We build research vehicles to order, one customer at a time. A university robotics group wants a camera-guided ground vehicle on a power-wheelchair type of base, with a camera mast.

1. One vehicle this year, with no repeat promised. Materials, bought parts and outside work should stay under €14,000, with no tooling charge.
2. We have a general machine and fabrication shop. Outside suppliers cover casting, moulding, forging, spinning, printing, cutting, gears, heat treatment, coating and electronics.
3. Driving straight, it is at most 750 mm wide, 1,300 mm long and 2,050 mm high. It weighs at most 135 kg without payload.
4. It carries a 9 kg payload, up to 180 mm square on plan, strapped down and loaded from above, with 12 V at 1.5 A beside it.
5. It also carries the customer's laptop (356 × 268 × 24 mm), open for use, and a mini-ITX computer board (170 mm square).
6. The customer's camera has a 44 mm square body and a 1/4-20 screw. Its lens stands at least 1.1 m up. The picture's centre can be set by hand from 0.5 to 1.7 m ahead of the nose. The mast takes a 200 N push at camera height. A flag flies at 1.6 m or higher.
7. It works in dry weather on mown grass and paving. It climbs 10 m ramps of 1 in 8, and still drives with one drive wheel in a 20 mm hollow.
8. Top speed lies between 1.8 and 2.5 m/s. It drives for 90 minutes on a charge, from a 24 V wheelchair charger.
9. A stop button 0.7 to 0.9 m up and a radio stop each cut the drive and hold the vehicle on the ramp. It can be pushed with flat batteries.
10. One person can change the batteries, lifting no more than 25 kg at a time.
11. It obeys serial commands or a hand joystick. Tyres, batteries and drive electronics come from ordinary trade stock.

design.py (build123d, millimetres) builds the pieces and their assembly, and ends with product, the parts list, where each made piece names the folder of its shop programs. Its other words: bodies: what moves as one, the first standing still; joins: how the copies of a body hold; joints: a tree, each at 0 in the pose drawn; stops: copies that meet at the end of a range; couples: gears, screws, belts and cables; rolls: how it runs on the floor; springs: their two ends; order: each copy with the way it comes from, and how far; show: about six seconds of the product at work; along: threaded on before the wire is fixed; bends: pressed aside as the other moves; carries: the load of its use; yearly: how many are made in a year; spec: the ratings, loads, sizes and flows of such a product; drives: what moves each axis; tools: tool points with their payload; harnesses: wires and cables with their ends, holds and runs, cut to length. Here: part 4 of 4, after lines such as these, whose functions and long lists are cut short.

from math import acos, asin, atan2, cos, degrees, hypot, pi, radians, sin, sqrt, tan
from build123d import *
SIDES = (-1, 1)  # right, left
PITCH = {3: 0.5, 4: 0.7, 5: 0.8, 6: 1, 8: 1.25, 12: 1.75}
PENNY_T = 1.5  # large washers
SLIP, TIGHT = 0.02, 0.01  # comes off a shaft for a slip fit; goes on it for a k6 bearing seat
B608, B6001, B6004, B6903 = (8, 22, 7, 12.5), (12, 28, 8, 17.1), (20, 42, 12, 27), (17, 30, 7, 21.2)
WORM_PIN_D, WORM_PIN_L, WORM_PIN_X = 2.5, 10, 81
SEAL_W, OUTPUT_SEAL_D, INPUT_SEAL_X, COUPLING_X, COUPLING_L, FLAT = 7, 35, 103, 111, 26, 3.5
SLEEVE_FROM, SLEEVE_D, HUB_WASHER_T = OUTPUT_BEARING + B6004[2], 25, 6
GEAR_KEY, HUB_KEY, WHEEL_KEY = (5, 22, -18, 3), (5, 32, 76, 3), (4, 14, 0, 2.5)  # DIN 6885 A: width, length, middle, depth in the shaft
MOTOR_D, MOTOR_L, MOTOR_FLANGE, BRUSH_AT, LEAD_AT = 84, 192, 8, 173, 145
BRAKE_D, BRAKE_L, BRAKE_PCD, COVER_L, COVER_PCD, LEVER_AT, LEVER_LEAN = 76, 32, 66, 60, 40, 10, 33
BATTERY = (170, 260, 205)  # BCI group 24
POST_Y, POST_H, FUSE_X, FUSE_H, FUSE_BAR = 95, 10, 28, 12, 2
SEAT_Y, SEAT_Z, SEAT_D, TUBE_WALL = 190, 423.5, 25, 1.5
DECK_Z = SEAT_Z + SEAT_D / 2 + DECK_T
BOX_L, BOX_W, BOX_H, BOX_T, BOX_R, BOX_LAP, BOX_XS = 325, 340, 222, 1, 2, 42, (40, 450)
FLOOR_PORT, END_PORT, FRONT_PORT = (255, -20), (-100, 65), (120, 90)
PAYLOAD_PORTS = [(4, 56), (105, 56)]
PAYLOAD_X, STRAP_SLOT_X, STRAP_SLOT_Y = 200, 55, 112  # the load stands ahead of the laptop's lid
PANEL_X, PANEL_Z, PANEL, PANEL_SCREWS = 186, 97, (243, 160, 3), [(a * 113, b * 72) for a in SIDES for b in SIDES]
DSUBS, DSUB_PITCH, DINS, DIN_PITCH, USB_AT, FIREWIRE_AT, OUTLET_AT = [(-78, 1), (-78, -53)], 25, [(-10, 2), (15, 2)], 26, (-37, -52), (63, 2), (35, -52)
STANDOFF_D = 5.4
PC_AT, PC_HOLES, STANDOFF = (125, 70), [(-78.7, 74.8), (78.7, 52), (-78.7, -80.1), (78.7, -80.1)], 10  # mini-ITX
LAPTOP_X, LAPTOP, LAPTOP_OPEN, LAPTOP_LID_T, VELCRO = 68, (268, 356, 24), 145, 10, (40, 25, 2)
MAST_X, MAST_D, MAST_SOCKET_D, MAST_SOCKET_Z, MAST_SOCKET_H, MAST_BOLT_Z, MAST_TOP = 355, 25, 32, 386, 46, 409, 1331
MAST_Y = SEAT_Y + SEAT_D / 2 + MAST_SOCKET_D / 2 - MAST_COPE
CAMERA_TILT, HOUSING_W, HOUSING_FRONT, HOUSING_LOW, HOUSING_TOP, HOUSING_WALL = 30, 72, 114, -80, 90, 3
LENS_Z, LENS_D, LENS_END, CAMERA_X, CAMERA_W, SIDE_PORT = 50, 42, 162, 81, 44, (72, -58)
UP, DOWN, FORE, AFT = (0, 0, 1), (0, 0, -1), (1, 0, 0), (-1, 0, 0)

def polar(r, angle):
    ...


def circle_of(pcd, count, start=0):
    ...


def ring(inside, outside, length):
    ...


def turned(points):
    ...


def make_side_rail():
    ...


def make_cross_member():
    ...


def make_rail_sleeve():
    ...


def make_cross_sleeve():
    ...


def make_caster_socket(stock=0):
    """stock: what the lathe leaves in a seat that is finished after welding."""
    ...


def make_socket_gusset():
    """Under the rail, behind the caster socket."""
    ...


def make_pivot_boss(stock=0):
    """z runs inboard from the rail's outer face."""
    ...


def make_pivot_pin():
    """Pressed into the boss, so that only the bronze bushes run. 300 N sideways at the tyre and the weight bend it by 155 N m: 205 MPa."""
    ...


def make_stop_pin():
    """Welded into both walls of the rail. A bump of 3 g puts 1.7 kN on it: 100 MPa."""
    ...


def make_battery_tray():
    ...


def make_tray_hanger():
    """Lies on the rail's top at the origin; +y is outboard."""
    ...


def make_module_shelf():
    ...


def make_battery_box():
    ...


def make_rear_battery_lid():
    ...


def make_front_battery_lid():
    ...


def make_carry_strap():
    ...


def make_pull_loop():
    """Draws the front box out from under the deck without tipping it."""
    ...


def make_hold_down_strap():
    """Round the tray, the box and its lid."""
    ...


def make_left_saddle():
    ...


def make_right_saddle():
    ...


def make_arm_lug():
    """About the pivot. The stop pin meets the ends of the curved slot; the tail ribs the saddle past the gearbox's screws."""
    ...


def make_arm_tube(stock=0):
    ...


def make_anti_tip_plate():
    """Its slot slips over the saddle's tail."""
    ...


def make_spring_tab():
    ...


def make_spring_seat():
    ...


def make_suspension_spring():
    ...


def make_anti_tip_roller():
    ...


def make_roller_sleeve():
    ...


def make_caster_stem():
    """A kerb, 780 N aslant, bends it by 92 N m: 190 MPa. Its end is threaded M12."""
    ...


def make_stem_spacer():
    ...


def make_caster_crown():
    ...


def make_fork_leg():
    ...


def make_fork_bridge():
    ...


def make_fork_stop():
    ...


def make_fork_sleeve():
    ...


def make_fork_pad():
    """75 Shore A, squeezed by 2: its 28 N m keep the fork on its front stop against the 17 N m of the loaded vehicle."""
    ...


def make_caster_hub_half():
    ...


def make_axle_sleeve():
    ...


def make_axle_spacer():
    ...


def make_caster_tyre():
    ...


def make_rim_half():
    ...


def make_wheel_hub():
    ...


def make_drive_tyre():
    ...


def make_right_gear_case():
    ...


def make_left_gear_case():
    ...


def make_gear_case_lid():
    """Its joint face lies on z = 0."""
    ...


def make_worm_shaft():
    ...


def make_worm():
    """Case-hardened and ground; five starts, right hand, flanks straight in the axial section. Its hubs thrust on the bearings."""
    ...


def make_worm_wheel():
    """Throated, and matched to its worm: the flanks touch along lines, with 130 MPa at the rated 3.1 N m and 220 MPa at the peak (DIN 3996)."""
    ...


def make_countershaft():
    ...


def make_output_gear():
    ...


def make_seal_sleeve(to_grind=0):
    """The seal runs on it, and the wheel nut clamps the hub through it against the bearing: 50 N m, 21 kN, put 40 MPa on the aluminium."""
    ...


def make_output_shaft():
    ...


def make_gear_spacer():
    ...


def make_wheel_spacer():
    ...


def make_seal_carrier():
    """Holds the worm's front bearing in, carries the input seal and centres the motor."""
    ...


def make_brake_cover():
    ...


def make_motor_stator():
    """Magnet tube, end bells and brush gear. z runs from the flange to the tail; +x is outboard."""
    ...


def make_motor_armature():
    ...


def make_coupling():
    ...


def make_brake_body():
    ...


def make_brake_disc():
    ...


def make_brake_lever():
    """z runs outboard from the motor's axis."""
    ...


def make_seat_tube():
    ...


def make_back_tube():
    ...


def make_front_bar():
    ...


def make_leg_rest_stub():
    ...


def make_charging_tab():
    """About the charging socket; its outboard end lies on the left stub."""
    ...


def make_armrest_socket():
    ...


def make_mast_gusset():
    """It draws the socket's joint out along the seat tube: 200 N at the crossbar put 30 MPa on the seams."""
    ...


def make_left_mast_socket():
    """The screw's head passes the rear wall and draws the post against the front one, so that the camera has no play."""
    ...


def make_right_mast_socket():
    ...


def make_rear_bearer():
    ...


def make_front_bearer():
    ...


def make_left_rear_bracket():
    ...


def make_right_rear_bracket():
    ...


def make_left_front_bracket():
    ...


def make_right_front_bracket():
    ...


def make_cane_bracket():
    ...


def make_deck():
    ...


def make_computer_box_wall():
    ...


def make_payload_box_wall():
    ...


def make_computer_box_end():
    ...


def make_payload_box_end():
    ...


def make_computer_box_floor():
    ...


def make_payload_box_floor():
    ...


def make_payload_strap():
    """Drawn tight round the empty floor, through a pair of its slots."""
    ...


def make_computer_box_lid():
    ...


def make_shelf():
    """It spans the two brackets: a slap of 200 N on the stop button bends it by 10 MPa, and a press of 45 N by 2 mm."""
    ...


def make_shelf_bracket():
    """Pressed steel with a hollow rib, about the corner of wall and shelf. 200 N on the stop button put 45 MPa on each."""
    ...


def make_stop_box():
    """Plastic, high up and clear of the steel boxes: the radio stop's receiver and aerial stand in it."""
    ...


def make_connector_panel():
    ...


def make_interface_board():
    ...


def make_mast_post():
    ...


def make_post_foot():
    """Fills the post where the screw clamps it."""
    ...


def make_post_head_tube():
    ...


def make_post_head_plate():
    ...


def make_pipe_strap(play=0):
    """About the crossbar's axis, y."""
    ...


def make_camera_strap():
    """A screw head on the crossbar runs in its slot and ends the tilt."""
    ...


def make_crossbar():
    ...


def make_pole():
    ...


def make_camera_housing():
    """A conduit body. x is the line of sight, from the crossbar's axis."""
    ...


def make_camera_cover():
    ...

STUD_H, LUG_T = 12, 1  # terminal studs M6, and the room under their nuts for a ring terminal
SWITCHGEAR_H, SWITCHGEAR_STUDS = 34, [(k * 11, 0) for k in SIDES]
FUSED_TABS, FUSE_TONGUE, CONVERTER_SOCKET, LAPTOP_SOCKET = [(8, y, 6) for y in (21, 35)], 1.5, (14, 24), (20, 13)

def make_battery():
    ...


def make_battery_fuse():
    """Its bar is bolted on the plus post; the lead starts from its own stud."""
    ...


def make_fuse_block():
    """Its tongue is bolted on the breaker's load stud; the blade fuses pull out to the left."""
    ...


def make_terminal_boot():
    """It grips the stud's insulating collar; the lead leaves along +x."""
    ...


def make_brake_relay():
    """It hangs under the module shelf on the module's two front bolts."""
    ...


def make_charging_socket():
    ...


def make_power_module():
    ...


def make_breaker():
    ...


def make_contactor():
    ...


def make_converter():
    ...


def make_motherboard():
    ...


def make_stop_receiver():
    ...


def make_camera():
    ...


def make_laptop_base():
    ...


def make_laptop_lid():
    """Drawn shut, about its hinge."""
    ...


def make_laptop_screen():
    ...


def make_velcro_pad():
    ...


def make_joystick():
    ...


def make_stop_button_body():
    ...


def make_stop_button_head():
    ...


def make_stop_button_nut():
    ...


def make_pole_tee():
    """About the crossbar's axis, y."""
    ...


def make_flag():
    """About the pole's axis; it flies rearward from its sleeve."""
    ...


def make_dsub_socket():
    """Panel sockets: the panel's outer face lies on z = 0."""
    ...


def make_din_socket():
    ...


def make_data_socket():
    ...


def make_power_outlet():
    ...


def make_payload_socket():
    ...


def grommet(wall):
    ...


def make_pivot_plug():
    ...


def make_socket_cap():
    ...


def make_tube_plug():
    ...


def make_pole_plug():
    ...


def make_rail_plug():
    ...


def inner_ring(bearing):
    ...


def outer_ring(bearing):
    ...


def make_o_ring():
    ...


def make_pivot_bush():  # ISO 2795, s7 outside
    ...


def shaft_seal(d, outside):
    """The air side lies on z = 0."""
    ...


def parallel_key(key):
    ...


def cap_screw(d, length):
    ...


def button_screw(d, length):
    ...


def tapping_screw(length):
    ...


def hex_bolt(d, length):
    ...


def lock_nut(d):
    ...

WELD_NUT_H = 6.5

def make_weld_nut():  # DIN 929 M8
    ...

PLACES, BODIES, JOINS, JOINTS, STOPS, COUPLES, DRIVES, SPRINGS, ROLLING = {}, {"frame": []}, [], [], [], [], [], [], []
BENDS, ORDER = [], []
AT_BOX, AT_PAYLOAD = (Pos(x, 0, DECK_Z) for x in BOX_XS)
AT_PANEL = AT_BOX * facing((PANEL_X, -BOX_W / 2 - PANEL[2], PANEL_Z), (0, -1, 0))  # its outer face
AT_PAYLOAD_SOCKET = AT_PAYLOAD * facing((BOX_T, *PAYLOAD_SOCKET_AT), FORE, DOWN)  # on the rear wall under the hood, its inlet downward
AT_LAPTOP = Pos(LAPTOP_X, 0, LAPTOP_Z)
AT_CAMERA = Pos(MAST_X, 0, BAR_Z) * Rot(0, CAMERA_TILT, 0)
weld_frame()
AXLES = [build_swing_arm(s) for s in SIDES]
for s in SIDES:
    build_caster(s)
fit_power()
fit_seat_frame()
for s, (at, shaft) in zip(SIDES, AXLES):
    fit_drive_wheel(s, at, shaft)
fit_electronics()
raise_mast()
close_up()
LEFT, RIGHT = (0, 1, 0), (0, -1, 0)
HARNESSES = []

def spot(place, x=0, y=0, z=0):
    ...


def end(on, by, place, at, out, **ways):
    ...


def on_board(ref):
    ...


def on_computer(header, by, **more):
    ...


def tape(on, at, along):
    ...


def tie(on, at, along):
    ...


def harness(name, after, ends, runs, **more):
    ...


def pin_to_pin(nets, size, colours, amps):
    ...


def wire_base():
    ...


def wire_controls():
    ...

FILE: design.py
def wire_computer():
    for name, a, b, via, wires in (
        ("Computer supply", "J2", on_computer("power", "Mini-Fit 2x2"), [140, [240, -5, 510]], [["+12V_PC", "a.1", "b.3", "AWG18 yellow", 2.5], ["GND", "a.2", "b.1", "AWG18 black", 2.5]]),  # ATX12V
        ("Outlet supply", "J3", end("Power outlet-1", "lead", AT_PANEL, (OUTLET_AT[0] + 20, OUTLET_AT[1], -20), DOWN, row=FORE), [110, [245, -112, 498]], pin_to_pin(["+12V_AUX", "GND"], "AWG18", ["red", "black"], 2)),
        ("Serial link", "J5", on_computer("com1", "Dupont 2x5", keyed="a label"), [145, [175, -22, 505]],
         [["RS_TX", "a.1", "b.2", "AWG26 orange", 0.01], ["RS_RX", "a.2", "b.3", "AWG26 yellow", 0.01], ["GND", "a.3", "b.5", "AWG26 black", 0.01]]),  # RS-232: 2 receives, 3 sends
    ):
        harness(name, "@rear shelf", {"a": on_board(a), "b": b}, [{"via": ["a", *via, "b"], "cover": "twisted"}], wires=wires)
    for name, socket, at, depth, header, plug_kind, via in (
        ("Monitor", "D-sub socket-1", DSUBS[0], 9, "video", "Dupont 2x5", [230, [110, -60, 550]]),
        ("Serial", "D-sub socket-2", DSUBS[1], 9, "com2", "Dupont 2x5", [215, [130, -60, 525]]),
        ("USB", "USB socket-1", USB_AT, 20, "usb", "Dupont 4", [210, [152, -55, 525]]),
        ("Keyboard", "Keyboard socket-1", DINS[0], 16, "keys", "Dupont 4", [225, [172, -55, 550]]),
        ("Mouse", "Keyboard socket-2", DINS[1], 16, "mouse", "Dupont 4", [225, [195, -55, 550]]),
        ("IEEE 1394", "Camera socket-1", FIREWIRE_AT, 20, "1394", "Dupont 2x5", [240, [228, -55, 555]]),
    ):
        harness(f"{name} socket lead", "@rear shelf", {"a": end(socket, "lead", AT_PANEL, (*at, -depth), DOWN), "b": on_computer(header, plug_kind, keyed="a blanked pin")},
                [["a", *via, "b"]], cables=[{"kind": f"{name} data cable", "d": 4, "from": "a", "to": "b", "amps": 0.5}])


def down_the_post(s, top, low, turns):
    """Wound round a mast post; it starts on the inboard side."""
    count = round(8 * abs(turns))
    return [spot(Pos(MAST_X, s * MAST_Y, 0), *polar(MAST_D / 2 + 5.5, -90 * s - 360 * turns * k / count), top + (low - top) * k / count) for k in range(1, count)]


def front_port(z):
    return [spot(AT_BOX, BOX_L + x, FRONT_PORT[0], FRONT_PORT[1] + z) for x in (18, -18)]

def wire_outside():
    def on_camera(by, y):
        return end("Camera-1", by, AT_CAMERA, (CAMERA_X - 25, y, LENS_Z), AFT, row=LEFT)

    def on_post(s, z, side=-1):
        return tie(f"Mast post-{SIDES.index(s) + 1}", (MAST_X, s * (MAST_Y + side * (MAST_D / 2 + 2.6)), z), DOWN)

    harness("Camera data", "Camera strap-2", {"a": on_camera("lead", -10), "b": end("Camera socket-1", "USB-B", AT_PANEL, (*FIREWIRE_AT, 1.5), UP, row=FORE)},
            [["a", 385, spot(AT_CAMERA, 34, 0, 10), spot(AT_CAMERA, 58, 0, -42), *[spot(AT_CAMERA, SIDE_PORT[0], y, SIDE_PORT[1]) for y in (-30, -60)], [395, -130, 1290], [362, -190, 1315], "top"],
             ["top", 445, *down_the_post(-1, 1270, 925, 2), "middle", 370, *down_the_post(-1, 905, 610, 1.5), "low", 145, [345, -245, 560], [305, -240, 538], "b"]],
            holds={"top": on_post(-1, 1280), "middle": on_post(-1, 915), "low": on_post(-1, 600, 1)}, cables=[{"kind": "IEEE 1394 data cable", "d": 4.5, "from": "a", "to": "b", "amps": 0.1}])
    harness("Camera supply", "Camera strap-2", {"a": on_camera("lead", 10), "b": on_board("J4")},
            [{"via": ["a", 435, spot(AT_CAMERA, 36, 16, 10), spot(AT_CAMERA, CAMERA_X - 8, 12, -80), spot(AT_CAMERA, CAMERA_X, 20, -135), [362, 120, 1195], [356, 185, 1210], "top"], "cover": "white sleeve"},
             {"via": ["top", 365, *down_the_post(1, 1155, 925, -2), "middle", 350, *down_the_post(1, 905, 682, -2), "low"], "cover": "white sleeve"},
             {"via": ["low", 600, [385, 185, 600], [405, 140, 545], *front_port(3.5), [290, 40, 575], [215, -105, 520], "b"], "cover": "white sleeve"}],
            holds={"top": on_post(1, 1180), "middle": on_post(1, 915), "low": on_post(1, 670)}, wires=pin_to_pin(["+12V_F", "GND"], "AWG22", ["red", "black"], 0.25))
    # in the open box both leads are taped along the side walls, clear of the load
    inside = BOX_W / 2 - BOX_T - 3
    harness("Network", "Camera strap-2",
            {"a": end("Laptop base-1", "RJ45", AT_LAPTOP, (LAPTOP[0], *LAPTOP_SOCKET), FORE, row=LEFT, after="Laptop base-1"), "b": on_computer("lan", "RJ45", fitted_in_place=True)},
            [["a", 450, [460, 30, 684], [510, 70, 640], [520, 130, 550], [570, 162, 500], "wall", 525, [700, 140, 495], *[spot(AT_PAYLOAD, BOX_L + x, *PAYLOAD_PORTS[1]) for x in (-22, 22)], [830, 160, 500], [795, 217, 502], [700, 203, 460], "front",
              112, "rear", 385, [440, 190, 465], [415, 135, 515], *front_port(-3.5), [270, 105, 530], "b"]],
            holds={"wall": tape("Payload box wall-1", spot(AT_PAYLOAD, 180, inside, 56), FORE), **{name: tape("Deck-1", (x, SEAT_Y, DECK_Z + 2.8), AFT) for name, x in (("front", 620), ("rear", 510))}},
            cables=[{"kind": "blue Cat5e patch cable", "d": 5.2, "from": "a", "to": "b", "amps": 0.1}])
    harness("Payload lead", "Camera strap-2",
            {"a": end("Power outlet-1", "Powerpole 2", AT_PANEL, (OUTLET_AT[0] + 20, OUTLET_AT[1], 18), UP, row=FORE),
             "b": end("Payload socket-1", "Powerpole 2", AT_PAYLOAD_SOCKET, (22, 0, 14), FORE, row=LEFT, fitted_in_place=True)},
            [{"via": ["a", 420, [315, -240, 495], [400, -235, 505], [540, -195, 460], "t", 475, [778, -175, 455], [835, -115, 470], [845, -35, 482], *[spot(AT_PAYLOAD, BOX_L + x, *PAYLOAD_PORTS[0]) for x in (20, -6)],
                      [760, -18, 495], "front", 158, [758, -150, 495], "corner", 182, "side", 180, [475, -135, 495], [466, -85, 515], "b"], "cover": "white sleeve"}],
            holds={"t": tape("Deck-1", (650, -182, DECK_Z + 3), FORE), "front": tape("Payload box wall-1", spot(AT_PAYLOAD, BOX_L - BOX_T - 3, -55, 56), RIGHT),
                   **{name: tape("Payload box wall-1", spot(AT_PAYLOAD, x, -inside, 56), AFT) for name, x in (("corner", 260), ("side", 80))}},
            wires=pin_to_pin(["+12V_AUX", "GND"], "AWG18", ["red", "black"], 2))


wire_base()
wire_controls()
wire_computer()
wire_outside()


def copies(piece, shape):
    return [place * shape for place in PLACES[piece]]


if __name__ == "__main__":
    assembly = Compound(children=[
        *copies("Side rail", make_side_rail()),  # Side rail
        *copies("Cross member", make_cross_member()),  # Cross member
        *copies("Rail sleeve", make_rail_sleeve()),  # Rail sleeve
        *copies("Cross sleeve", make_cross_sleeve()),  # Cross sleeve
        *copies("Caster socket", make_caster_socket()),  # Caster socket
        *copies("Socket gusset", make_socket_gusset()),  # Socket gusset
        *copies("Pivot boss", make_pivot_boss()),  # Pivot boss
        *copies("Pivot pin", make_pivot_pin()),  # Pivot pin
        *copies("Stop pin", make_stop_pin()),  # Stop pin
        *copies("Battery tray", make_battery_tray()),  # Battery tray
        *copies("Tray hanger", make_tray_hanger()),  # Tray hanger
        *copies("Module shelf", make_module_shelf()),  # Module shelf
        *copies("Battery box", make_battery_box()),  # Battery box
        *copies("Rear battery lid", make_rear_battery_lid()),  # Rear battery lid
        *copies("Front battery lid", make_front_battery_lid()),  # Front battery lid
        *copies("Carry strap", make_carry_strap()),  # Carry strap
        *copies("Pull loop", make_pull_loop()),  # Pull loop
        *copies("Left saddle", make_left_saddle()),  # Left saddle
        *copies("Right saddle", make_right_saddle()),  # Right saddle
        *copies("Arm lug", make_arm_lug()),  # Arm lug
        *copies("Arm tube", make_arm_tube()),  # Arm tube
        *copies("Anti-tip plate", make_anti_tip_plate()),  # Anti-tip plate
        *copies("Spring tab", make_spring_tab()),  # Spring tab
        *copies("Spring seat", make_spring_seat()),  # Spring seat
        *copies("Suspension spring", make_suspension_spring()),  # Suspension spring
        *copies("Anti-tip roller", make_anti_tip_roller()),  # Anti-tip roller
        *copies("Roller sleeve", make_roller_sleeve()),  # Roller sleeve
        *copies("Caster stem", make_caster_stem()),  # Caster stem
        *copies("Stem spacer", make_stem_spacer()),  # Stem spacer
        *copies("Caster crown", make_caster_crown()),  # Caster crown
        *copies("Fork leg", make_fork_leg()),  # Fork leg
        *copies("Fork bridge", make_fork_bridge()),  # Fork bridge
        *copies("Fork stop", make_fork_stop()),  # Fork stop
        *copies("Fork sleeve", make_fork_sleeve()),  # Fork sleeve
        *copies("Fork pad", make_fork_pad()),  # Fork pad
        *copies("Caster hub half", make_caster_hub_half()),  # Caster hub half
        *copies("Axle sleeve", make_axle_sleeve()),  # Axle sleeve
        *copies("Axle spacer", make_axle_spacer()),  # Axle spacer
        *copies("Rim half", make_rim_half()),  # Rim half
        *copies("Wheel hub", make_wheel_hub()),  # Wheel hub
        *copies("Right gear case", make_right_gear_case()),  # Right gear case
        *copies("Left gear case", make_left_gear_case()),  # Left gear case
        *copies("Gear case lid", make_gear_case_lid()),  # Gear case lid
        *copies("Worm shaft", make_worm_shaft()),  # Worm shaft
        *copies("Countershaft", make_countershaft()),  # Countershaft
        *copies("Output gear", make_output_gear()),  # Output gear
        *copies("Output shaft", make_output_shaft()),  # Output shaft
        *copies("Seal sleeve", make_seal_sleeve()),  # Seal sleeve
        *copies("Gear spacer", make_gear_spacer()),  # Gear spacer
        *copies("Wheel spacer", make_wheel_spacer()),  # Wheel spacer
        *copies("Seal carrier", make_seal_carrier()),  # Seal carrier
        *copies("Brake cover", make_brake_cover()),  # Brake cover
        *copies("Seat tube", make_seat_tube()),  # Seat tube
        *copies("Back tube", make_back_tube()),  # Back tube
        *copies("Front bar", make_front_bar()),  # Front bar
        *copies("Leg rest stub", make_leg_rest_stub()),  # Leg rest stub
        *copies("Charging tab", make_charging_tab()),  # Charging tab
        *copies("Left mast socket", make_left_mast_socket()),  # Left mast socket
        *copies("Right mast socket", make_right_mast_socket()),  # Right mast socket
        *copies("Mast gusset", make_mast_gusset()),  # Mast gusset
        *copies("Rear bearer", make_rear_bearer()),  # Rear bearer
        *copies("Front bearer", make_front_bearer()),  # Front bearer
        *copies("Left rear bracket", make_left_rear_bracket()),  # Left rear bracket
        *copies("Right rear bracket", make_right_rear_bracket()),  # Right rear bracket
        *copies("Left front bracket", make_left_front_bracket()),  # Left front bracket
        *copies("Right front bracket", make_right_front_bracket()),  # Right front bracket
        *copies("Cane bracket", make_cane_bracket()),  # Cane bracket
        *copies("Armrest socket", make_armrest_socket()),  # Armrest socket
        *copies("Deck", make_deck()),  # Deck
        *copies("Computer box wall", make_computer_box_wall()),  # Computer box wall
        *copies("Payload box wall", make_payload_box_wall()),  # Payload box wall
        *copies("Computer box end", make_computer_box_end()),  # Computer box end
        *copies("Payload box end", make_payload_box_end()),  # Payload box end
        *copies("Computer box floor", make_computer_box_floor()),  # Computer box floor
        *copies("Payload box floor", make_payload_box_floor()),  # Payload box floor
        *copies("Computer box lid", make_computer_box_lid()),  # Computer box lid
        *copies("Shelf", make_shelf()),  # Shelf
        *copies("Stop box", make_stop_box()),  # Stop box
        *copies("Connector panel", make_connector_panel()),  # Connector panel
        *copies("Interface board", make_interface_board()),  # Interface board
        *copies("Mast post", make_mast_post()),  # Mast post
        *copies("Post foot", make_post_foot()),  # Post foot
        *copies("Post head tube", make_post_head_tube()),  # Post head tube
        *copies("Post head plate", make_post_head_plate()),  # Post head plate
        *copies("Pipe strap", make_pipe_strap()),  # Pipe strap
        *copies("Camera strap", make_camera_strap()),  # Camera strap
        *copies("Crossbar", make_crossbar()),  # Crossbar
        *copies("Pole", make_pole()),  # Pole
        *copies("Camera housing", make_camera_housing()),  # Camera housing
        *copies("Camera cover", make_camera_cover()),  # Camera cover
        *copies("Drive tyre", make_drive_tyre()),  # Drive tyre
        *copies("Caster tyre", make_caster_tyre()),  # Caster tyre
        *copies("Motor stator", make_motor_stator()),  # Motor stator
        *copies("Motor armature", make_motor_armature()),  # Motor armature
        *copies("Coupling", make_coupling()),  # Coupling
        *copies("Worm", make_worm()),  # Worm
        *copies("Worm wheel", make_worm_wheel()),  # Worm wheel
        *copies("Brake body", make_brake_body()),  # Brake body
        *copies("Brake disc", make_brake_disc()),  # Brake disc
        *copies("Brake lever", make_brake_lever()),  # Brake lever
        *copies("Input seal", shaft_seal(B608[0], B608[1])),  # Input seal
        *copies("Output seal", shaft_seal(SLEEVE_D, OUTPUT_SEAL_D)),  # Output seal
        *copies("Pivot bush", make_pivot_bush()),  # Pivot bush
        *copies("Key 4x4x14", parallel_key(WHEEL_KEY)),  # Key 4x4x14
        *copies("Key 5x5x22", parallel_key(GEAR_KEY)),  # Key 5x5x22
        *copies("Key 5x5x32", parallel_key(HUB_KEY)),  # Key 5x5x32
        *copies("Battery", make_battery()),  # Battery
        *copies("Battery fuse", make_battery_fuse()),  # Battery fuse
        *copies("Hold-down strap", make_hold_down_strap()),  # Hold-down strap
        *copies("Payload strap", make_payload_strap()),  # Payload strap
        *copies("Power module", make_power_module()),  # Power module
        *copies("Breaker", make_breaker()),  # Breaker
        *copies("Fuse block", make_fuse_block()),  # Fuse block
        *copies("Contactor", make_contactor()),  # Contactor
        *copies("Terminal boot", make_terminal_boot()),  # Terminal boot
        *copies("Brake relay", make_brake_relay()),  # Brake relay
        *copies("Converter", make_converter()),  # Converter
        *copies("Motherboard", make_motherboard()),  # Motherboard
        *copies("Stop receiver", make_stop_receiver()),  # Stop receiver
        *copies("Camera", make_camera()),  # Camera
        *copies("Camera screw", button_screw(6.35, 25.4)),  # Camera screw
        *copies("Laptop base", make_laptop_base()),  # Laptop base
        *copies("Laptop lid", make_laptop_lid()),  # Laptop lid
        *copies("Laptop screen", make_laptop_screen()),  # Laptop screen
        *copies("Velcro pad", make_velcro_pad()),  # Velcro pad
        *copies("Joystick", make_joystick()),  # Joystick
        *copies("Stop button body", make_stop_button_body()),  # Stop button body
        *copies("Stop button head", make_stop_button_head()),  # Stop button head
        *copies("Stop button nut", make_stop_button_nut()),  # Stop button nut
        *copies("Pole tee", make_pole_tee()),  # Pole tee
        *copies("Flag", make_flag()),  # Flag
        *copies("Shelf bracket", make_shelf_bracket()),  # Shelf bracket
        *copies("D-sub socket", make_dsub_socket()),  # D-sub socket
        *copies("Keyboard socket", make_din_socket()),  # Keyboard socket
        *copies("USB socket", make_data_socket()),  # USB socket
        *copies("Camera socket", make_data_socket()),  # Camera socket
        *copies("Power outlet", make_power_outlet()),  # Power outlet
        *copies("Payload socket", make_payload_socket()),  # Payload socket
        *copies("Charging socket", make_charging_socket()),  # Charging socket
        *copies("Housing grommet", grommet(HOUSING_WALL)),  # Housing grommet
        *copies("Grommet", grommet(BOX_T)),  # Grommet
        *copies("Pivot plug", make_pivot_plug()),  # Pivot plug
        *copies("Socket cap", make_socket_cap()),  # Socket cap
        *copies("Tube plug", make_tube_plug()),  # Tube plug
        *copies("Pole plug", make_pole_plug()),  # Pole plug
        *copies("Rail plug", make_rail_plug()),  # Rail plug
        *copies("O-ring", make_o_ring()),  # O-ring
        *copies("Stem washer", ring(13, 20, 2)),  # Stem washer
        *copies("Penny washer M5", ring(5.3, 20, PENNY_T)),  # Penny washer M5
        *copies("Penny washer M8", ring(8.4, 30, PENNY_T)),  # Penny washer M8
        *copies("Washer M12", ring(13, 30, HUB_WASHER_T)),  # Washer M12
        *copies("Dowel 4x16", turned([(0, 0), (4 + TIGHT, 0, 0.4), (4 + TIGHT, 16, 0.4), (0, 16)])),  # Dowel 4x16
        *copies("Spring pin", ring(1.5, WORM_PIN_D + 0.04, WORM_PIN_L)),  # Spring pin
        *copies("Standoff", ring(3, STANDOFF_D, STANDOFF)),  # Standoff
        *copies("Terminal nut", lock_nut(6)),  # Terminal nut
        *copies("Bearing 608 inner ring", inner_ring(B608)),  # Bearing 608 inner ring
        *copies("Bearing 608 outer ring", outer_ring(B608)),  # Bearing 608 outer ring
        *copies("Bearing 6001 inner ring", inner_ring(B6001)),  # Bearing 6001 inner ring
        *copies("Bearing 6001 outer ring", outer_ring(B6001)),  # Bearing 6001 outer ring
        *copies("Bearing 6004 inner ring", inner_ring(B6004)),  # Bearing 6004 inner ring
        *copies("Bearing 6004 outer ring", outer_ring(B6004)),  # Bearing 6004 outer ring
        *copies("Bearing 6903 inner ring", inner_ring(B6903)),  # Bearing 6903 inner ring
        *copies("Bearing 6903 outer ring", outer_ring(B6903)),  # Bearing 6903 outer ring
        *copies("Cap screw M4x12", cap_screw(4, 12)),  # Cap screw M4x12
        *copies("Cap screw M4x16", cap_screw(4, 16)),  # Cap screw M4x16
        *copies("Cap screw M4x40", cap_screw(4, 40)),  # Cap screw M4x40
        *copies("Cap screw M5x16", cap_screw(5, 16)),  # Cap screw M5x16
        *copies("Cap screw M6x16", cap_screw(6, 16)),  # Cap screw M6x16
        *copies("Cap screw M6x65", cap_screw(6, 65)),  # Cap screw M6x65
        *copies("Cap screw M8x50", cap_screw(8, 50)),  # Cap screw M8x50
        *copies("Cap screw M8x80", cap_screw(8, 80)),  # Cap screw M8x80
        *copies("Cap screw M8x90", cap_screw(8, 90)),  # Cap screw M8x90
        *copies("Button screw M3x8", button_screw(3, 8)),  # Button screw M3x8
        *copies("Button screw M5x10", button_screw(5, 10)),  # Button screw M5x10
        *copies("Button screw M5x12", button_screw(5, 12)),  # Button screw M5x12
        *copies("Button screw M5x16", button_screw(5, 16)),  # Button screw M5x16
        *copies("Button screw M5x25", button_screw(5, 25)),  # Button screw M5x25
        *copies("Button screw M6x12", button_screw(6, 12)),  # Button screw M6x12
        *copies("Button screw M6x16", button_screw(6, 16)),  # Button screw M6x16
        *copies("Button screw M6x35", button_screw(6, 35)),  # Button screw M6x35
        *copies("Button screw M6x40", button_screw(6, 40)),  # Button screw M6x40
        *copies("Button screw M6x55", button_screw(6, 55)),  # Button screw M6x55
        *copies("Hexagon bolt M6x12", hex_bolt(6, 12)),  # Hexagon bolt M6x12
        *copies("Hexagon bolt M6x20", hex_bolt(6, 20)),  # Hexagon bolt M6x20
        *copies("Hexagon bolt M8x20", hex_bolt(8, 20)),  # Hexagon bolt M8x20
        *copies("Tapping screw 4.2x13", tapping_screw(13)),  # Tapping screw 4.2x13
        *copies("Tapping screw 4.2x19", tapping_screw(19)),  # Tapping screw 4.2x19
        *copies("Tapping screw 4.2x9.5", tapping_screw(9.5)),  # Tapping screw 4.2x9.5
        *copies("Lock nut M5", lock_nut(5)),  # Lock nut M5
        *copies("Lock nut M6", lock_nut(6)),  # Lock nut M6
        *copies("Lock nut M8", lock_nut(8)),  # Lock nut M8
        *copies("Lock nut M12", lock_nut(12)),  # Lock nut M12
        *copies("Weld nut M8", make_weld_nut()),  # Weld nut M8
    ])

STEEL, STRONG_STEEL, SHEET, TURNING_STEEL, SHAFT_STEEL = "mild steel S235", "structural steel S355", "steel DC01", "free-cutting steel 11SMnPb30", "alloy steel 42CrMo4"
ALU, ALU_SHEET, ACETAL = "aluminium 6061-T6", "aluminium 5052-H32", "acetal (POM)"
BLUE, BLACK, GREY, BLACK_PLASTIC, WEBBING, ZINC = "#39468f paint", "#17181b paint", "#97a3a6 paint", "#1d1e20 plastic", "black fabric", "zinc steel"
MOTOR = "brushed permanent-magnet DC motor 24 V 200 W, 3800 rpm, 84 x 192, two shaft ends"
WORM_SET = "matched worm gear set 8:1, centres 35, 14 N m: hardened and ground worm, bore 8; throated bronze wheel, bore 12 with keyway"
BRAKE = "spring-applied brake 2 N m, 24 V 12 W, bore 10, 76 x 32, with latching hand release and its microswitch in series with the coil"
NOTEBOOK = "laptop computer 15.4 in, with its own battery and friction hinges"
BUTTON = "emergency stop button 22 mm with guard ring, latching, 1 NC, with leads"


def tapped(d, points, z0, z1):
    return [{"male": False, "d": d, "pitch": PITCH[d], "from": [x, y, z0], "to": [x, y, z1]} for x, y in points]


def studs(points, z):
    return [{"male": True, "d": 6, "pitch": PITCH[6], "from": [x, y, z], "to": [x, y, z + STUD_H]} for x, y in points]


product = {
    "name": "Wheelchair-based ground vehicle with camera mast",
    "yearly": 1,
    "pieces": {
        "Side rail": {"folder": "side_rail", "material": STEEL, "finish": BLUE},
        "Cross member": {"folder": "cross_member", "material": STEEL, "finish": BLUE},
        "Rail sleeve": {"folder": "rail_sleeve", "material": STEEL, "finish": BLUE},
        "Cross sleeve": {"folder": "cross_sleeve", "material": STEEL, "finish": BLUE},
        "Caster socket": {"folder": "caster_socket", "material": STEEL, "finish": BLUE},
        "Socket gusset": {"folder": "socket_gusset", "material": STEEL, "finish": BLUE},
        "Pivot boss": {"folder": "pivot_boss", "material": STRONG_STEEL, "finish": BLUE},
        "Pivot pin": {"folder": "pivot_pin", "material": SHAFT_STEEL, "finish": "steel"},
        "Stop pin": {"folder": "stop_pin", "material": STRONG_STEEL, "finish": BLUE},
        "Battery tray": {"folder": "battery_tray", "material": STRONG_STEEL, "finish": BLACK},
        "Tray hanger": {"folder": "tray_hanger", "material": STRONG_STEEL, "finish": BLACK},
        "Module shelf": {"folder": "module_shelf", "material": STRONG_STEEL, "finish": BLACK},
        "Battery box": {"folder": "battery_box", "material": "PA12", "finish": BLACK_PLASTIC},
        "Rear battery lid": {"folder": "rear_battery_lid", "material": "PA12", "finish": BLACK_PLASTIC},
        "Front battery lid": {"folder": "front_battery_lid", "material": "PA12", "finish": BLACK_PLASTIC},
        "Carry strap": {"folder": "carry_strap", "material": "fabric", "finish": WEBBING},
        "Pull loop": {"folder": "pull_loop", "material": "fabric", "finish": WEBBING},
        "Left saddle": {"folder": "left_saddle", "material": STRONG_STEEL, "finish": BLACK},
        "Right saddle": {"folder": "right_saddle", "material": STRONG_STEEL, "finish": BLACK},
        "Arm lug": {"folder": "arm_lug", "material": STEEL, "finish": BLACK},
        "Arm tube": {"folder": "arm_tube", "material": STEEL, "finish": BLACK},
        "Anti-tip plate": {"folder": "anti_tip_plate", "material": STRONG_STEEL, "finish": BLACK},
        "Spring tab": {"folder": "spring_tab", "material": STRONG_STEEL, "finish": BLACK},
        "Spring seat": {"folder": "spring_seat", "material": ACETAL, "finish": BLACK_PLASTIC},
        "Suspension spring": {"folder": "suspension_spring", "material": "spring steel", "finish": BLACK},
        "Anti-tip roller": {"folder": "anti_tip_roller", "material": ACETAL, "finish": BLACK_PLASTIC},
        "Roller sleeve": {"folder": "roller_sleeve", "material": TURNING_STEEL, "finish": ZINC},
        "Caster stem": {"folder": "caster_stem", "material": STRONG_STEEL, "finish": BLUE},
        "Stem spacer": {"folder": "stem_spacer", "material": TURNING_STEEL, "finish": ZINC},
        "Caster crown": {"folder": "caster_crown", "material": STRONG_STEEL, "finish": BLUE},
        "Fork leg": {"folder": "fork_leg", "material": STRONG_STEEL, "finish": BLUE},
        "Fork bridge": {"folder": "fork_bridge", "material": STEEL, "finish": BLUE},
        "Fork stop": {"folder": "fork_stop", "material": STEEL, "finish": BLUE},
        "Fork sleeve": {"folder": "fork_sleeve", "material": TURNING_STEEL, "finish": ZINC},
        "Fork pad": {"folder": "fork_pad", "material": "rubber NR", "finish": "black rubber"},
        "Caster hub half": {"folder": "caster_hub_half", "material": ACETAL, "finish": BLACK_PLASTIC},
        "Axle sleeve": {"folder": "axle_sleeve", "material": TURNING_STEEL, "finish": ZINC},
        "Axle spacer": {"folder": "axle_spacer", "material": TURNING_STEEL, "finish": ZINC},
        "Rim half": {"folder": "rim_half", "material": SHEET, "finish": BLACK},
        "Wheel hub": {"folder": "wheel_hub", "material": ALU, "finish": BLACK},
        "Right gear case": {"folder": "right_gear_case", "material": ALU, "finish": BLACK},
        "Left gear case": {"folder": "left_gear_case", "material": ALU, "finish": BLACK},
        "Gear case lid": {"folder": "gear_case_lid", "material": ALU, "finish": BLACK},
        "Worm shaft": {"folder": "worm_shaft", "material": SHAFT_STEEL, "finish": "steel"},
        "Countershaft": {"folder": "countershaft", "material": SHAFT_STEEL, "finish": "steel"},
        "Output gear": {"folder": "output_gear", "material": SHAFT_STEEL, "finish": "steel"},
        "Output shaft": {"folder": "output_shaft", "material": SHAFT_STEEL, "finish": "steel"},
        "Seal sleeve": {"folder": "seal_sleeve", "material": SHAFT_STEEL, "finish": "steel"},
        "Gear spacer": {"folder": "gear_spacer", "material": TURNING_STEEL, "finish": "steel"},
        "Wheel spacer": {"folder": "wheel_spacer", "material": TURNING_STEEL, "finish": "steel"},
        "Seal carrier": {"folder": "seal_carrier", "material": ALU, "finish": "aluminium"},
        "Brake cover": {"folder": "brake_cover", "material": "PA12", "finish": "#2e3033 plastic"},
        "Seat tube": {"folder": "seat_tube", "material": STEEL, "finish": BLACK},
        "Back tube": {"folder": "back_tube", "material": STEEL, "finish": BLACK},
        "Front bar": {"folder": "front_bar", "material": STEEL, "finish": BLACK},
        "Leg rest stub": {"folder": "leg_rest_stub", "material": STEEL, "finish": BLACK},
        "Charging tab": {"folder": "charging_tab", "material": STEEL, "finish": BLACK},
        "Left mast socket": {"folder": "left_mast_socket", "material": STEEL, "finish": BLACK},
        "Right mast socket": {"folder": "right_mast_socket", "material": STEEL, "finish": BLACK},
        "Mast gusset": {"folder": "mast_gusset", "material": STEEL, "finish": BLACK},
        "Rear bearer": {"folder": "rear_bearer", "material": STEEL, "finish": BLACK},
        "Front bearer": {"folder": "front_bearer", "material": STEEL, "finish": BLACK},
        "Left rear bracket": {"folder": "left_rear_bracket", "material": STEEL, "finish": BLACK},
        "Right rear bracket": {"folder": "right_rear_bracket", "material": STEEL, "finish": BLACK},
        "Left front bracket": {"folder": "left_front_bracket", "material": STEEL, "finish": BLACK},
        "Right front bracket": {"folder": "right_front_bracket", "material": STEEL, "finish": BLACK},
        "Cane bracket": {"folder": "cane_bracket", "material": STEEL, "finish": BLACK},
        "Armrest socket": {"folder": "armrest_socket", "material": STEEL, "finish": BLACK},
        "Deck": {"folder": "deck", "material": ALU_SHEET, "finish": BLACK},
        "Computer box wall": {"folder": "computer_box_wall", "material": SHEET, "finish": GREY},
        "Payload box wall": {"folder": "payload_box_wall", "material": SHEET, "finish": GREY},
        "Computer box end": {"folder": "computer_box_end", "material": SHEET, "finish": GREY},
        "Payload box end": {"folder": "payload_box_end", "material": SHEET, "finish": GREY},
        "Computer box floor": {"folder": "computer_box_floor", "material": SHEET, "finish": GREY},
        "Payload box floor": {"folder": "payload_box_floor", "material": SHEET, "finish": GREY},
        "Computer box lid": {"folder": "computer_box_lid", "material": SHEET, "finish": GREY},
        "Shelf": {"folder": "shelf", "material": "acrylic", "finish": "clear"},
        "Stop box": {"folder": "stop_box", "material": "PA12", "finish": BLACK_PLASTIC},
        "Connector panel": {"folder": "connector_panel", "material": ACETAL, "finish": "#38383c plastic"},
        "Interface board": {"folder": "interface_board", "material": "FR4", "finish": "green plastic"},
        "Mast post": {"folder": "mast_post", "material": STRONG_STEEL, "finish": ZINC},
        "Post foot": {"folder": "post_foot", "material": ALU, "finish": "aluminium"},
        "Post head tube": {"folder": "post_head_tube", "material": STEEL, "finish": ZINC},
        "Post head plate": {"folder": "post_head_plate", "material": STEEL, "finish": ZINC},
        "Pipe strap": {"folder": "pipe_strap", "material": STRONG_STEEL, "finish": ZINC},
        "Camera strap": {"folder": "camera_strap", "material": STRONG_STEEL, "finish": ZINC},
        "Crossbar": {"folder": "crossbar", "material": STEEL, "finish": ZINC},
        "Pole": {"folder": "pole", "material": ALU, "finish": BLACK},
        "Camera housing": {"folder": "camera_housing", "material": "PA12", "finish": "#8f9ba3 plastic"},
        "Camera cover": {"folder": "camera_cover", "material": ALU, "finish": "#8f9ba3 paint"},
        "Drive tyre": {"bought": "foam-filled wheelchair tyre 3.00-8, 350 x 72", "material": "rubber", "finish": "#a4a8a6 rubber", "grams": 2100},
        "Caster tyre": {"bought": "foam-filled ribbed caster tyre 200 x 50", "material": "rubber", "finish": "#8b8c84 rubber", "grams": 480},
        "Motor stator": {"bought": MOTOR, "material": "mild steel S235", "finish": "#2e3033 paint", "grams": 2100, "threads": tapped(4, circle_of(BRAKE_PCD, 3, 90), MOTOR_L, MOTOR_L - 10)},
        "Motor armature": {"bought": MOTOR, "material": "steel C45", "finish": "copper", "grams": 1200},
        "Coupling": {"bought": "jaw coupling with rubber spider, 25 x 26, 8 mm D-bores, 5 N m", "material": "aluminium 6061-T6", "finish": "aluminium", "grams": 28},
        "Worm": {"bought": WORM_SET, "material": "case-hardening steel 16MnCr5", "finish": "steel", "grams": 35},
        "Worm wheel": {"bought": WORM_SET, "material": "phosphor bronze", "finish": "bronze", "grams": 255},
        "Brake body": {"bought": BRAKE, "material": "mild steel S235", "finish": "zinc steel", "grams": 597, "threads": tapped(4, circle_of(COVER_PCD, 2), BRAKE_L, BRAKE_L - 10)},
        "Brake disc": {"bought": BRAKE, "material": "mild steel S235", "finish": "blackened steel", "grams": 53},
        "Brake lever": {"bought": BRAKE, "material": "mild steel S235", "finish": "#55585c paint", "grams": 30},
        "Input seal": {"bought": "rotary shaft seal 8 x 22 x 7, type A, nbr", "material": "rubber", "finish": "black rubber", "grams": 4},
        "Output seal": {"bought": "rotary shaft seal 25 x 35 x 7, type A, nbr", "material": "rubber", "finish": "black rubber", "grams": 7},
        "Pivot bush": {"bought": "flanged sintered bush 20 x 26 x 16, flange 32 x 3", "material": "sintered bronze", "finish": "bronze", "grams": 29},
        "Key 4x4x14": {"bought": "parallel key DIN6885 A 4 x 4 x 14, steel C45", "material": "steel C45", "finish": "steel", "grams": 1.7},
        "Key 5x5x22": {"bought": "parallel key DIN6885 A 5 x 5 x 22, steel C45", "material": "steel C45", "finish": "steel", "grams": 4.1},
        "Key 5x5x32": {"bought": "parallel key DIN6885 A 5 x 5 x 32, steel C45", "material": "steel C45", "finish": "steel", "grams": 6},
        "Battery": {"bought": "sealed lead-acid battery 12 V 70 Ah, BCI group 24", "material": "PP", "finish": "#55585c plastic", "grams": 21000, "threads": studs([(0, s * POST_Y) for s in SIDES], BATTERY[2] + POST_H)},
        "Battery fuse": {"bought": "battery terminal fuse 60 A 58 V in its holder, M6 stud", "material": "PA6-GF30", "finish": "black plastic", "grams": 55, "threads": studs([(FUSE_X, 0)], FUSE_H)},
        "Hold-down strap": {"bought": "polyester lashing strap 25 mm with cam buckle, 1.2 m, 250 daN", "material": "fabric", "finish": WEBBING, "grams": 70},
        "Payload strap": {"bought": "polyester lashing strap 25 mm with cam buckle, 1.5 m, 250 daN", "material": "fabric", "finish": WEBBING, "grams": 85},
        "Power module": {"bought": "wheelchair power module 24 V, 2 x 50 A, monitored brake outputs; analogue joystick, enable and charger-inhibit inputs", "material": "aluminium A380", "finish": "#1c1d20 paint", "grams": 1200},
        "Breaker": {"bought": "switchable thermal circuit breaker 24 V 50 A, with lever", "material": "bakelite", "finish": "black plastic", "grams": 110, "threads": studs(SWITCHGEAR_STUDS, SWITCHGEAR_H)},
        "Fuse block": {"bought": "stud-mounted fuse block 32 V, two ways, with two 10 A blade fuses", "material": "PA6-GF30", "finish": "black plastic", "grams": 35},
        "Contactor": {"bought": "sealed DC contactor 100 A, coil 12 V 0.45 A", "material": "PA6-GF30", "finish": "black plastic", "grams": 190, "threads": studs(SWITCHGEAR_STUDS, SWITCHGEAR_H)},
        "Terminal boot": {"bought": "insulating boot for an M6 terminal", "material": "rubber", "finish": "black rubber", "grams": 3},
        "Brake relay": {"bought": "sealed relay unit, two normally open contacts 5 A 30 V with suppressors, coil 12 V 0.05 A", "material": "PA6-GF30", "finish": "black plastic", "grams": 60},
        "Converter": {"bought": "DC-DC converter 24 V to 12 V, 10 A", "material": "aluminium 6063-T6", "finish": "#1f62a8 paint", "grams": 550},
        "Motherboard": {"bought": "mini-ITX motherboard 12 V 30 W with processor, memory, flash disk and IEEE 1394", "material": "FR4", "finish": "#1f6b3a plastic", "grams": 520},
        "Stop receiver": {"bought": "radio stop receiver 12 V with aerial and lead; its normally open contact is held by the transmitter's heartbeat and drops 0.3 s after it", "material": "ABS", "finish": "black plastic", "grams": 35},
        "Camera": {"bought": "colour CCD camera 12 V 3 W, IEEE 1394, with C-mount lens and fixed leads", "material": "aluminium 6061-T6", "finish": "#15161a paint", "grams": 260, "threads": [{"male": False, "d": 6.35, "pitch": 1.27, "from": [CAMERA_X, 0, LENS_Z + CAMERA_W / 2], "to": [CAMERA_X, 0, LENS_Z + CAMERA_W / 2 - 9]}]},
        "Camera screw": {"bought": "button head screw 1/4-20 UNC x 1 in", "material": "bolt steel 23MnB4", "finish": "zinc steel", "grams": 7, "threads": [{"male": True, "d": 6.35, "pitch": 1.27, "from": [0, 0, 0], "to": [0, 0, -25.4]}]},
        "Laptop base": {"bought": NOTEBOOK, "material": "PC-ABS", "finish": "#8a8d92 plastic", "grams": 2400},
        "Laptop lid": {"bought": NOTEBOOK, "material": "PC-ABS", "finish": "#8a8d92 plastic", "grams": 450},
        "Laptop screen": {"bought": NOTEBOOK, "material": "glass", "finish": "#23262e plastic", "grams": 350},
        "Velcro pad": {"bought": "self-adhesive hook-and-loop pad 40 x 25", "material": "felt", "finish": "black felt", "grams": 1},
        "Joystick": {"bought": "inductive wheelchair joystick, 5 V, two axes, with lead", "material": "ABS", "finish": "black plastic", "grams": 110},
        "Stop button body": {"bought": BUTTON, "material": "PA6", "finish": "chrome", "grams": 45, "threads": [{"male": True, "d": 22, "pitch": 1.5, "from": [0, 0, -14], "to": [0, 0, 0]}]},
        "Stop button head": {"bought": BUTTON, "material": "PA6", "finish": "#e2483c plastic", "grams": 9},
        "Stop button nut": {"bought": "fixing ring M22 x 1.5", "material": "PA6", "finish": "grey plastic", "grams": 4, "threads": [{"male": False, "d": 22, "pitch": 1.5, "from": [0, 0, 0], "to": [0, 0, 6]}]},
        "Pole tee": {"bought": "PVC slip tee 32 x 25 x 32", "material": "PVC", "finish": "white plastic", "grams": 70},
        "Flag": {"bought": "orange safety flag 250 x 200 with sleeve and tie cords for a 25 mm pole", "material": "fabric", "finish": "#e8641c fabric", "grams": 20},
        "Shelf bracket": {"bought": "pressed steel shelf bracket 300 x 240", "material": SHEET, "finish": GREY, "grams": 290},
        "D-sub socket": {"bought": "D-sub panel socket, shell size E, with ribbon lead", "material": "steel DC01", "finish": "zinc steel", "grams": 12, "threads": tapped(3, [(k * DSUB_PITCH / 2, 0) for k in SIDES], -PANEL[2], -PANEL[2] - 6)},
        "Keyboard socket": {"bought": "mini-DIN 6 panel socket with flange and lead", "material": "brass C360", "finish": "nickel", "grams": 12, "threads": tapped(3, [(0, k * DIN_PITCH / 2) for k in SIDES], -PANEL[2], -PANEL[2] - 4)},
        "USB socket": {"bought": "snap-in USB-A panel socket with lead", "material": "PA6", "finish": "black plastic", "grams": 8},
        "Camera socket": {"bought": "snap-in IEEE 1394 panel socket with lead", "material": "PA6", "finish": "black plastic", "grams": 8},
        "Power outlet": {"bought": "snap-in panel housing with two Powerpole pairs, with leads", "material": "PA6", "finish": "#c9c9c4 plastic", "grams": 35},
        "Payload socket": {"bought": "Powerpole distribution block, one inlet and three outlets, 12 V", "material": "ABS", "finish": "black plastic", "grams": 60},
        "Charging socket": {"bought": "XLR panel socket, 3 poles, 16 A, D-size flange", "material": "PA6-GF30", "finish": "black plastic", "grams": 20},
        "Housing grommet": {"bought": "rubber grommet for a 20 mm hole in a 3 mm wall, 20 x 15", "material": "rubber", "finish": "black rubber", "grams": 2},
        "Grommet": {"bought": "rubber grommet for a 20 mm hole, 20 x 15", "material": "rubber", "finish": "black rubber", "grams": 2},
        "Pivot plug": {"bought": "cover plug for a 26 mm hole, head 32", "material": "LDPE", "finish": "black plastic", "grams": 2},
        "Socket cap": {"bought": "dust cap for a 32 mm bore", "material": "LDPE", "finish": "#3a3c40 plastic", "grams": 4},
        "Tube plug": {"bought": "tube end plug for tube 28 x 1.5", "material": "LDPE", "finish": "black plastic", "grams": 3},
        "Pole plug": {"bought": "tube end plug for tube 25 x 1.5", "material": "LDPE", "finish": "black plastic", "grams": 2},

        "Rail plug": {"bought": "tube end plug for tube 50 x 25 x 2", "material": "LDPE", "finish": "black plastic", "grams": 8},
        "O-ring": {"bought": "ORING 32x2"},
        "Stem washer": {"bought": "small washer M12, 13 x 20 x 2, DIN 433", "material": "steel DC01", "finish": "zinc steel", "grams": 3},
        "Penny washer M5": {"bought": "penny washer M5 x 20", "material": "steel DC01", "finish": "zinc steel", "grams": 3.4},
        "Penny washer M8": {"bought": "penny washer M8 x 30", "material": "steel DC01", "finish": "zinc steel", "grams": 8},
        "Washer M12": {"bought": "heavy washer M12, 13 x 30 x 6, DIN 7349", "material": "steel C45", "finish": "zinc steel", "grams": 27},
        "Dowel 4x16": {"bought": "ISO2338 4x16"},
        "Spring pin": {"bought": "slotted spring pin ISO 8752 2.5 x 10", "material": "spring steel", "finish": "blackened steel", "grams": 0.25},
        "Standoff": {"bought": "self-clinching standoff M3 x 10 for a 5.4 mm hole", "material": "steel C45", "finish": "zinc steel", "grams": 1.3, "threads": tapped(3, [(0, 0)], STANDOFF, 0)},
        "Terminal nut": {"bought": "ISO7040 M6"},
        "Bearing 608 inner ring": {"bought": "BEARING 608"},
        "Bearing 608 outer ring": {"bought": "BEARING 608"},
        "Bearing 6001 inner ring": {"bought": "BEARING 6001"},
        "Bearing 6001 outer ring": {"bought": "BEARING 6001"},
        "Bearing 6004 inner ring": {"bought": "BEARING 6004"},
        "Bearing 6004 outer ring": {"bought": "BEARING 6004"},
        "Bearing 6903 inner ring": {"bought": "BEARING 6903"},
        "Bearing 6903 outer ring": {"bought": "BEARING 6903"},
        "Cap screw M4x12": {"bought": "ISO4762 M4x12"},
        "Cap screw M4x16": {"bought": "ISO4762 M4x16"},
        "Cap screw M4x40": {"bought": "ISO4762 M4x40"},
        "Cap screw M5x16": {"bought": "ISO4762 M5x16"},
        "Cap screw M6x16": {"bought": "ISO4762 M6x16"},
        "Cap screw M6x65": {"bought": "ISO4762 M6x65"},
        "Cap screw M8x50": {"bought": "ISO4762 M8x50"},
        "Cap screw M8x80": {"bought": "ISO4762 M8x80"},
        "Cap screw M8x90": {"bought": "ISO4762 M8x90"},
        "Button screw M3x8": {"bought": "ISO7380 M3x8"},
        "Button screw M5x10": {"bought": "ISO7380 M5x10"},
        "Button screw M5x12": {"bought": "ISO7380 M5x12"},
        "Button screw M5x16": {"bought": "ISO7380 M5x16"},
        "Button screw M5x25": {"bought": "ISO7380 M5x25"},
        "Button screw M6x12": {"bought": "ISO7380 M6x12"},
        "Button screw M6x16": {"bought": "ISO7380 M6x16"},
        "Button screw M6x35": {"bought": "ISO7380 M6x35"},
        "Button screw M6x40": {"bought": "ISO7380 M6x40"},
        "Button screw M6x55": {"bought": "ISO7380 M6x55"},
        "Hexagon bolt M6x12": {"bought": "ISO4017 M6x12"},
        "Hexagon bolt M6x20": {"bought": "ISO4017 M6x20"},
        "Hexagon bolt M8x20": {"bought": "ISO4017 M8x20"},
        "Tapping screw 4.2x13": {"bought": "TAPPING 4.2x13"},
        "Tapping screw 4.2x19": {"bought": "TAPPING 4.2x19"},
        "Tapping screw 4.2x9.5": {"bought": "TAPPING 4.2x9.5"},
        "Lock nut M5": {"bought": "ISO7040 M5"},
        "Lock nut M6": {"bought": "ISO7040 M6"},
        "Lock nut M8": {"bought": "ISO7040 M8"},
        "Lock nut M12": {"bought": "ISO7040 M12"},
        "Weld nut M8": {"bought": "hexagon weld nut DIN 929 M8", "material": STEEL, "finish": BLACK, "grams": 6, "threads": tapped(8, [(0, 0)], 0, WELD_NUT_H)},
    },
    "bodies": BODIES,
    "joins": JOINS,
    "joints": JOINTS,
    "stops": STOPS,
    "bends": BENDS,
    "couples": COUPLES,
    "springs": SPRINGS,
    "drives": DRIVES,
    "rolls": {"along": list(FORE), "wheels": ROLLING},
    "tools": [{"on": "Payload box floor-1", "at": [BOX_XS[1] + PAYLOAD_X, 0, DECK_Z + BOX_T], "payload_kg": 9}],
    "carries": [{"on": ["Payload box floor-1"], "newtons": 90}],
    "harnesses": HARNESSES,
    "order": ORDER,
    "show": [
        {"move": {"camera tilt": 20}, "seconds": 0.8},
        {"move": {"roll": 300}, "seconds": 0.8},
        {"move": {"right fork": 5, "left fork": 5, "roll": 370}, "seconds": 0.2},
        {"move": {"right fork": 0, "left fork": 0, "roll": 700}, "seconds": 0.7},
        {"move": {"right swing": 3, "left swing": 3, "roll": 850}, "seconds": 0.4},
        {"move": {"right swing": 0, "left swing": 0, "roll": 1000}, "seconds": 0.4},
        {"move": {"right swivel": 180, "left swivel": -180, "roll": 750}, "seconds": 1.2},
        {"move": {"right swivel": 360, "left swivel": -360, "roll": 1100, "camera tilt": 0}, "seconds": 1.2},
        {"move": {"stop button": 5}, "seconds": 0.4},
    ],
    "spec": {"grams": 104000, "volts": 24},
}
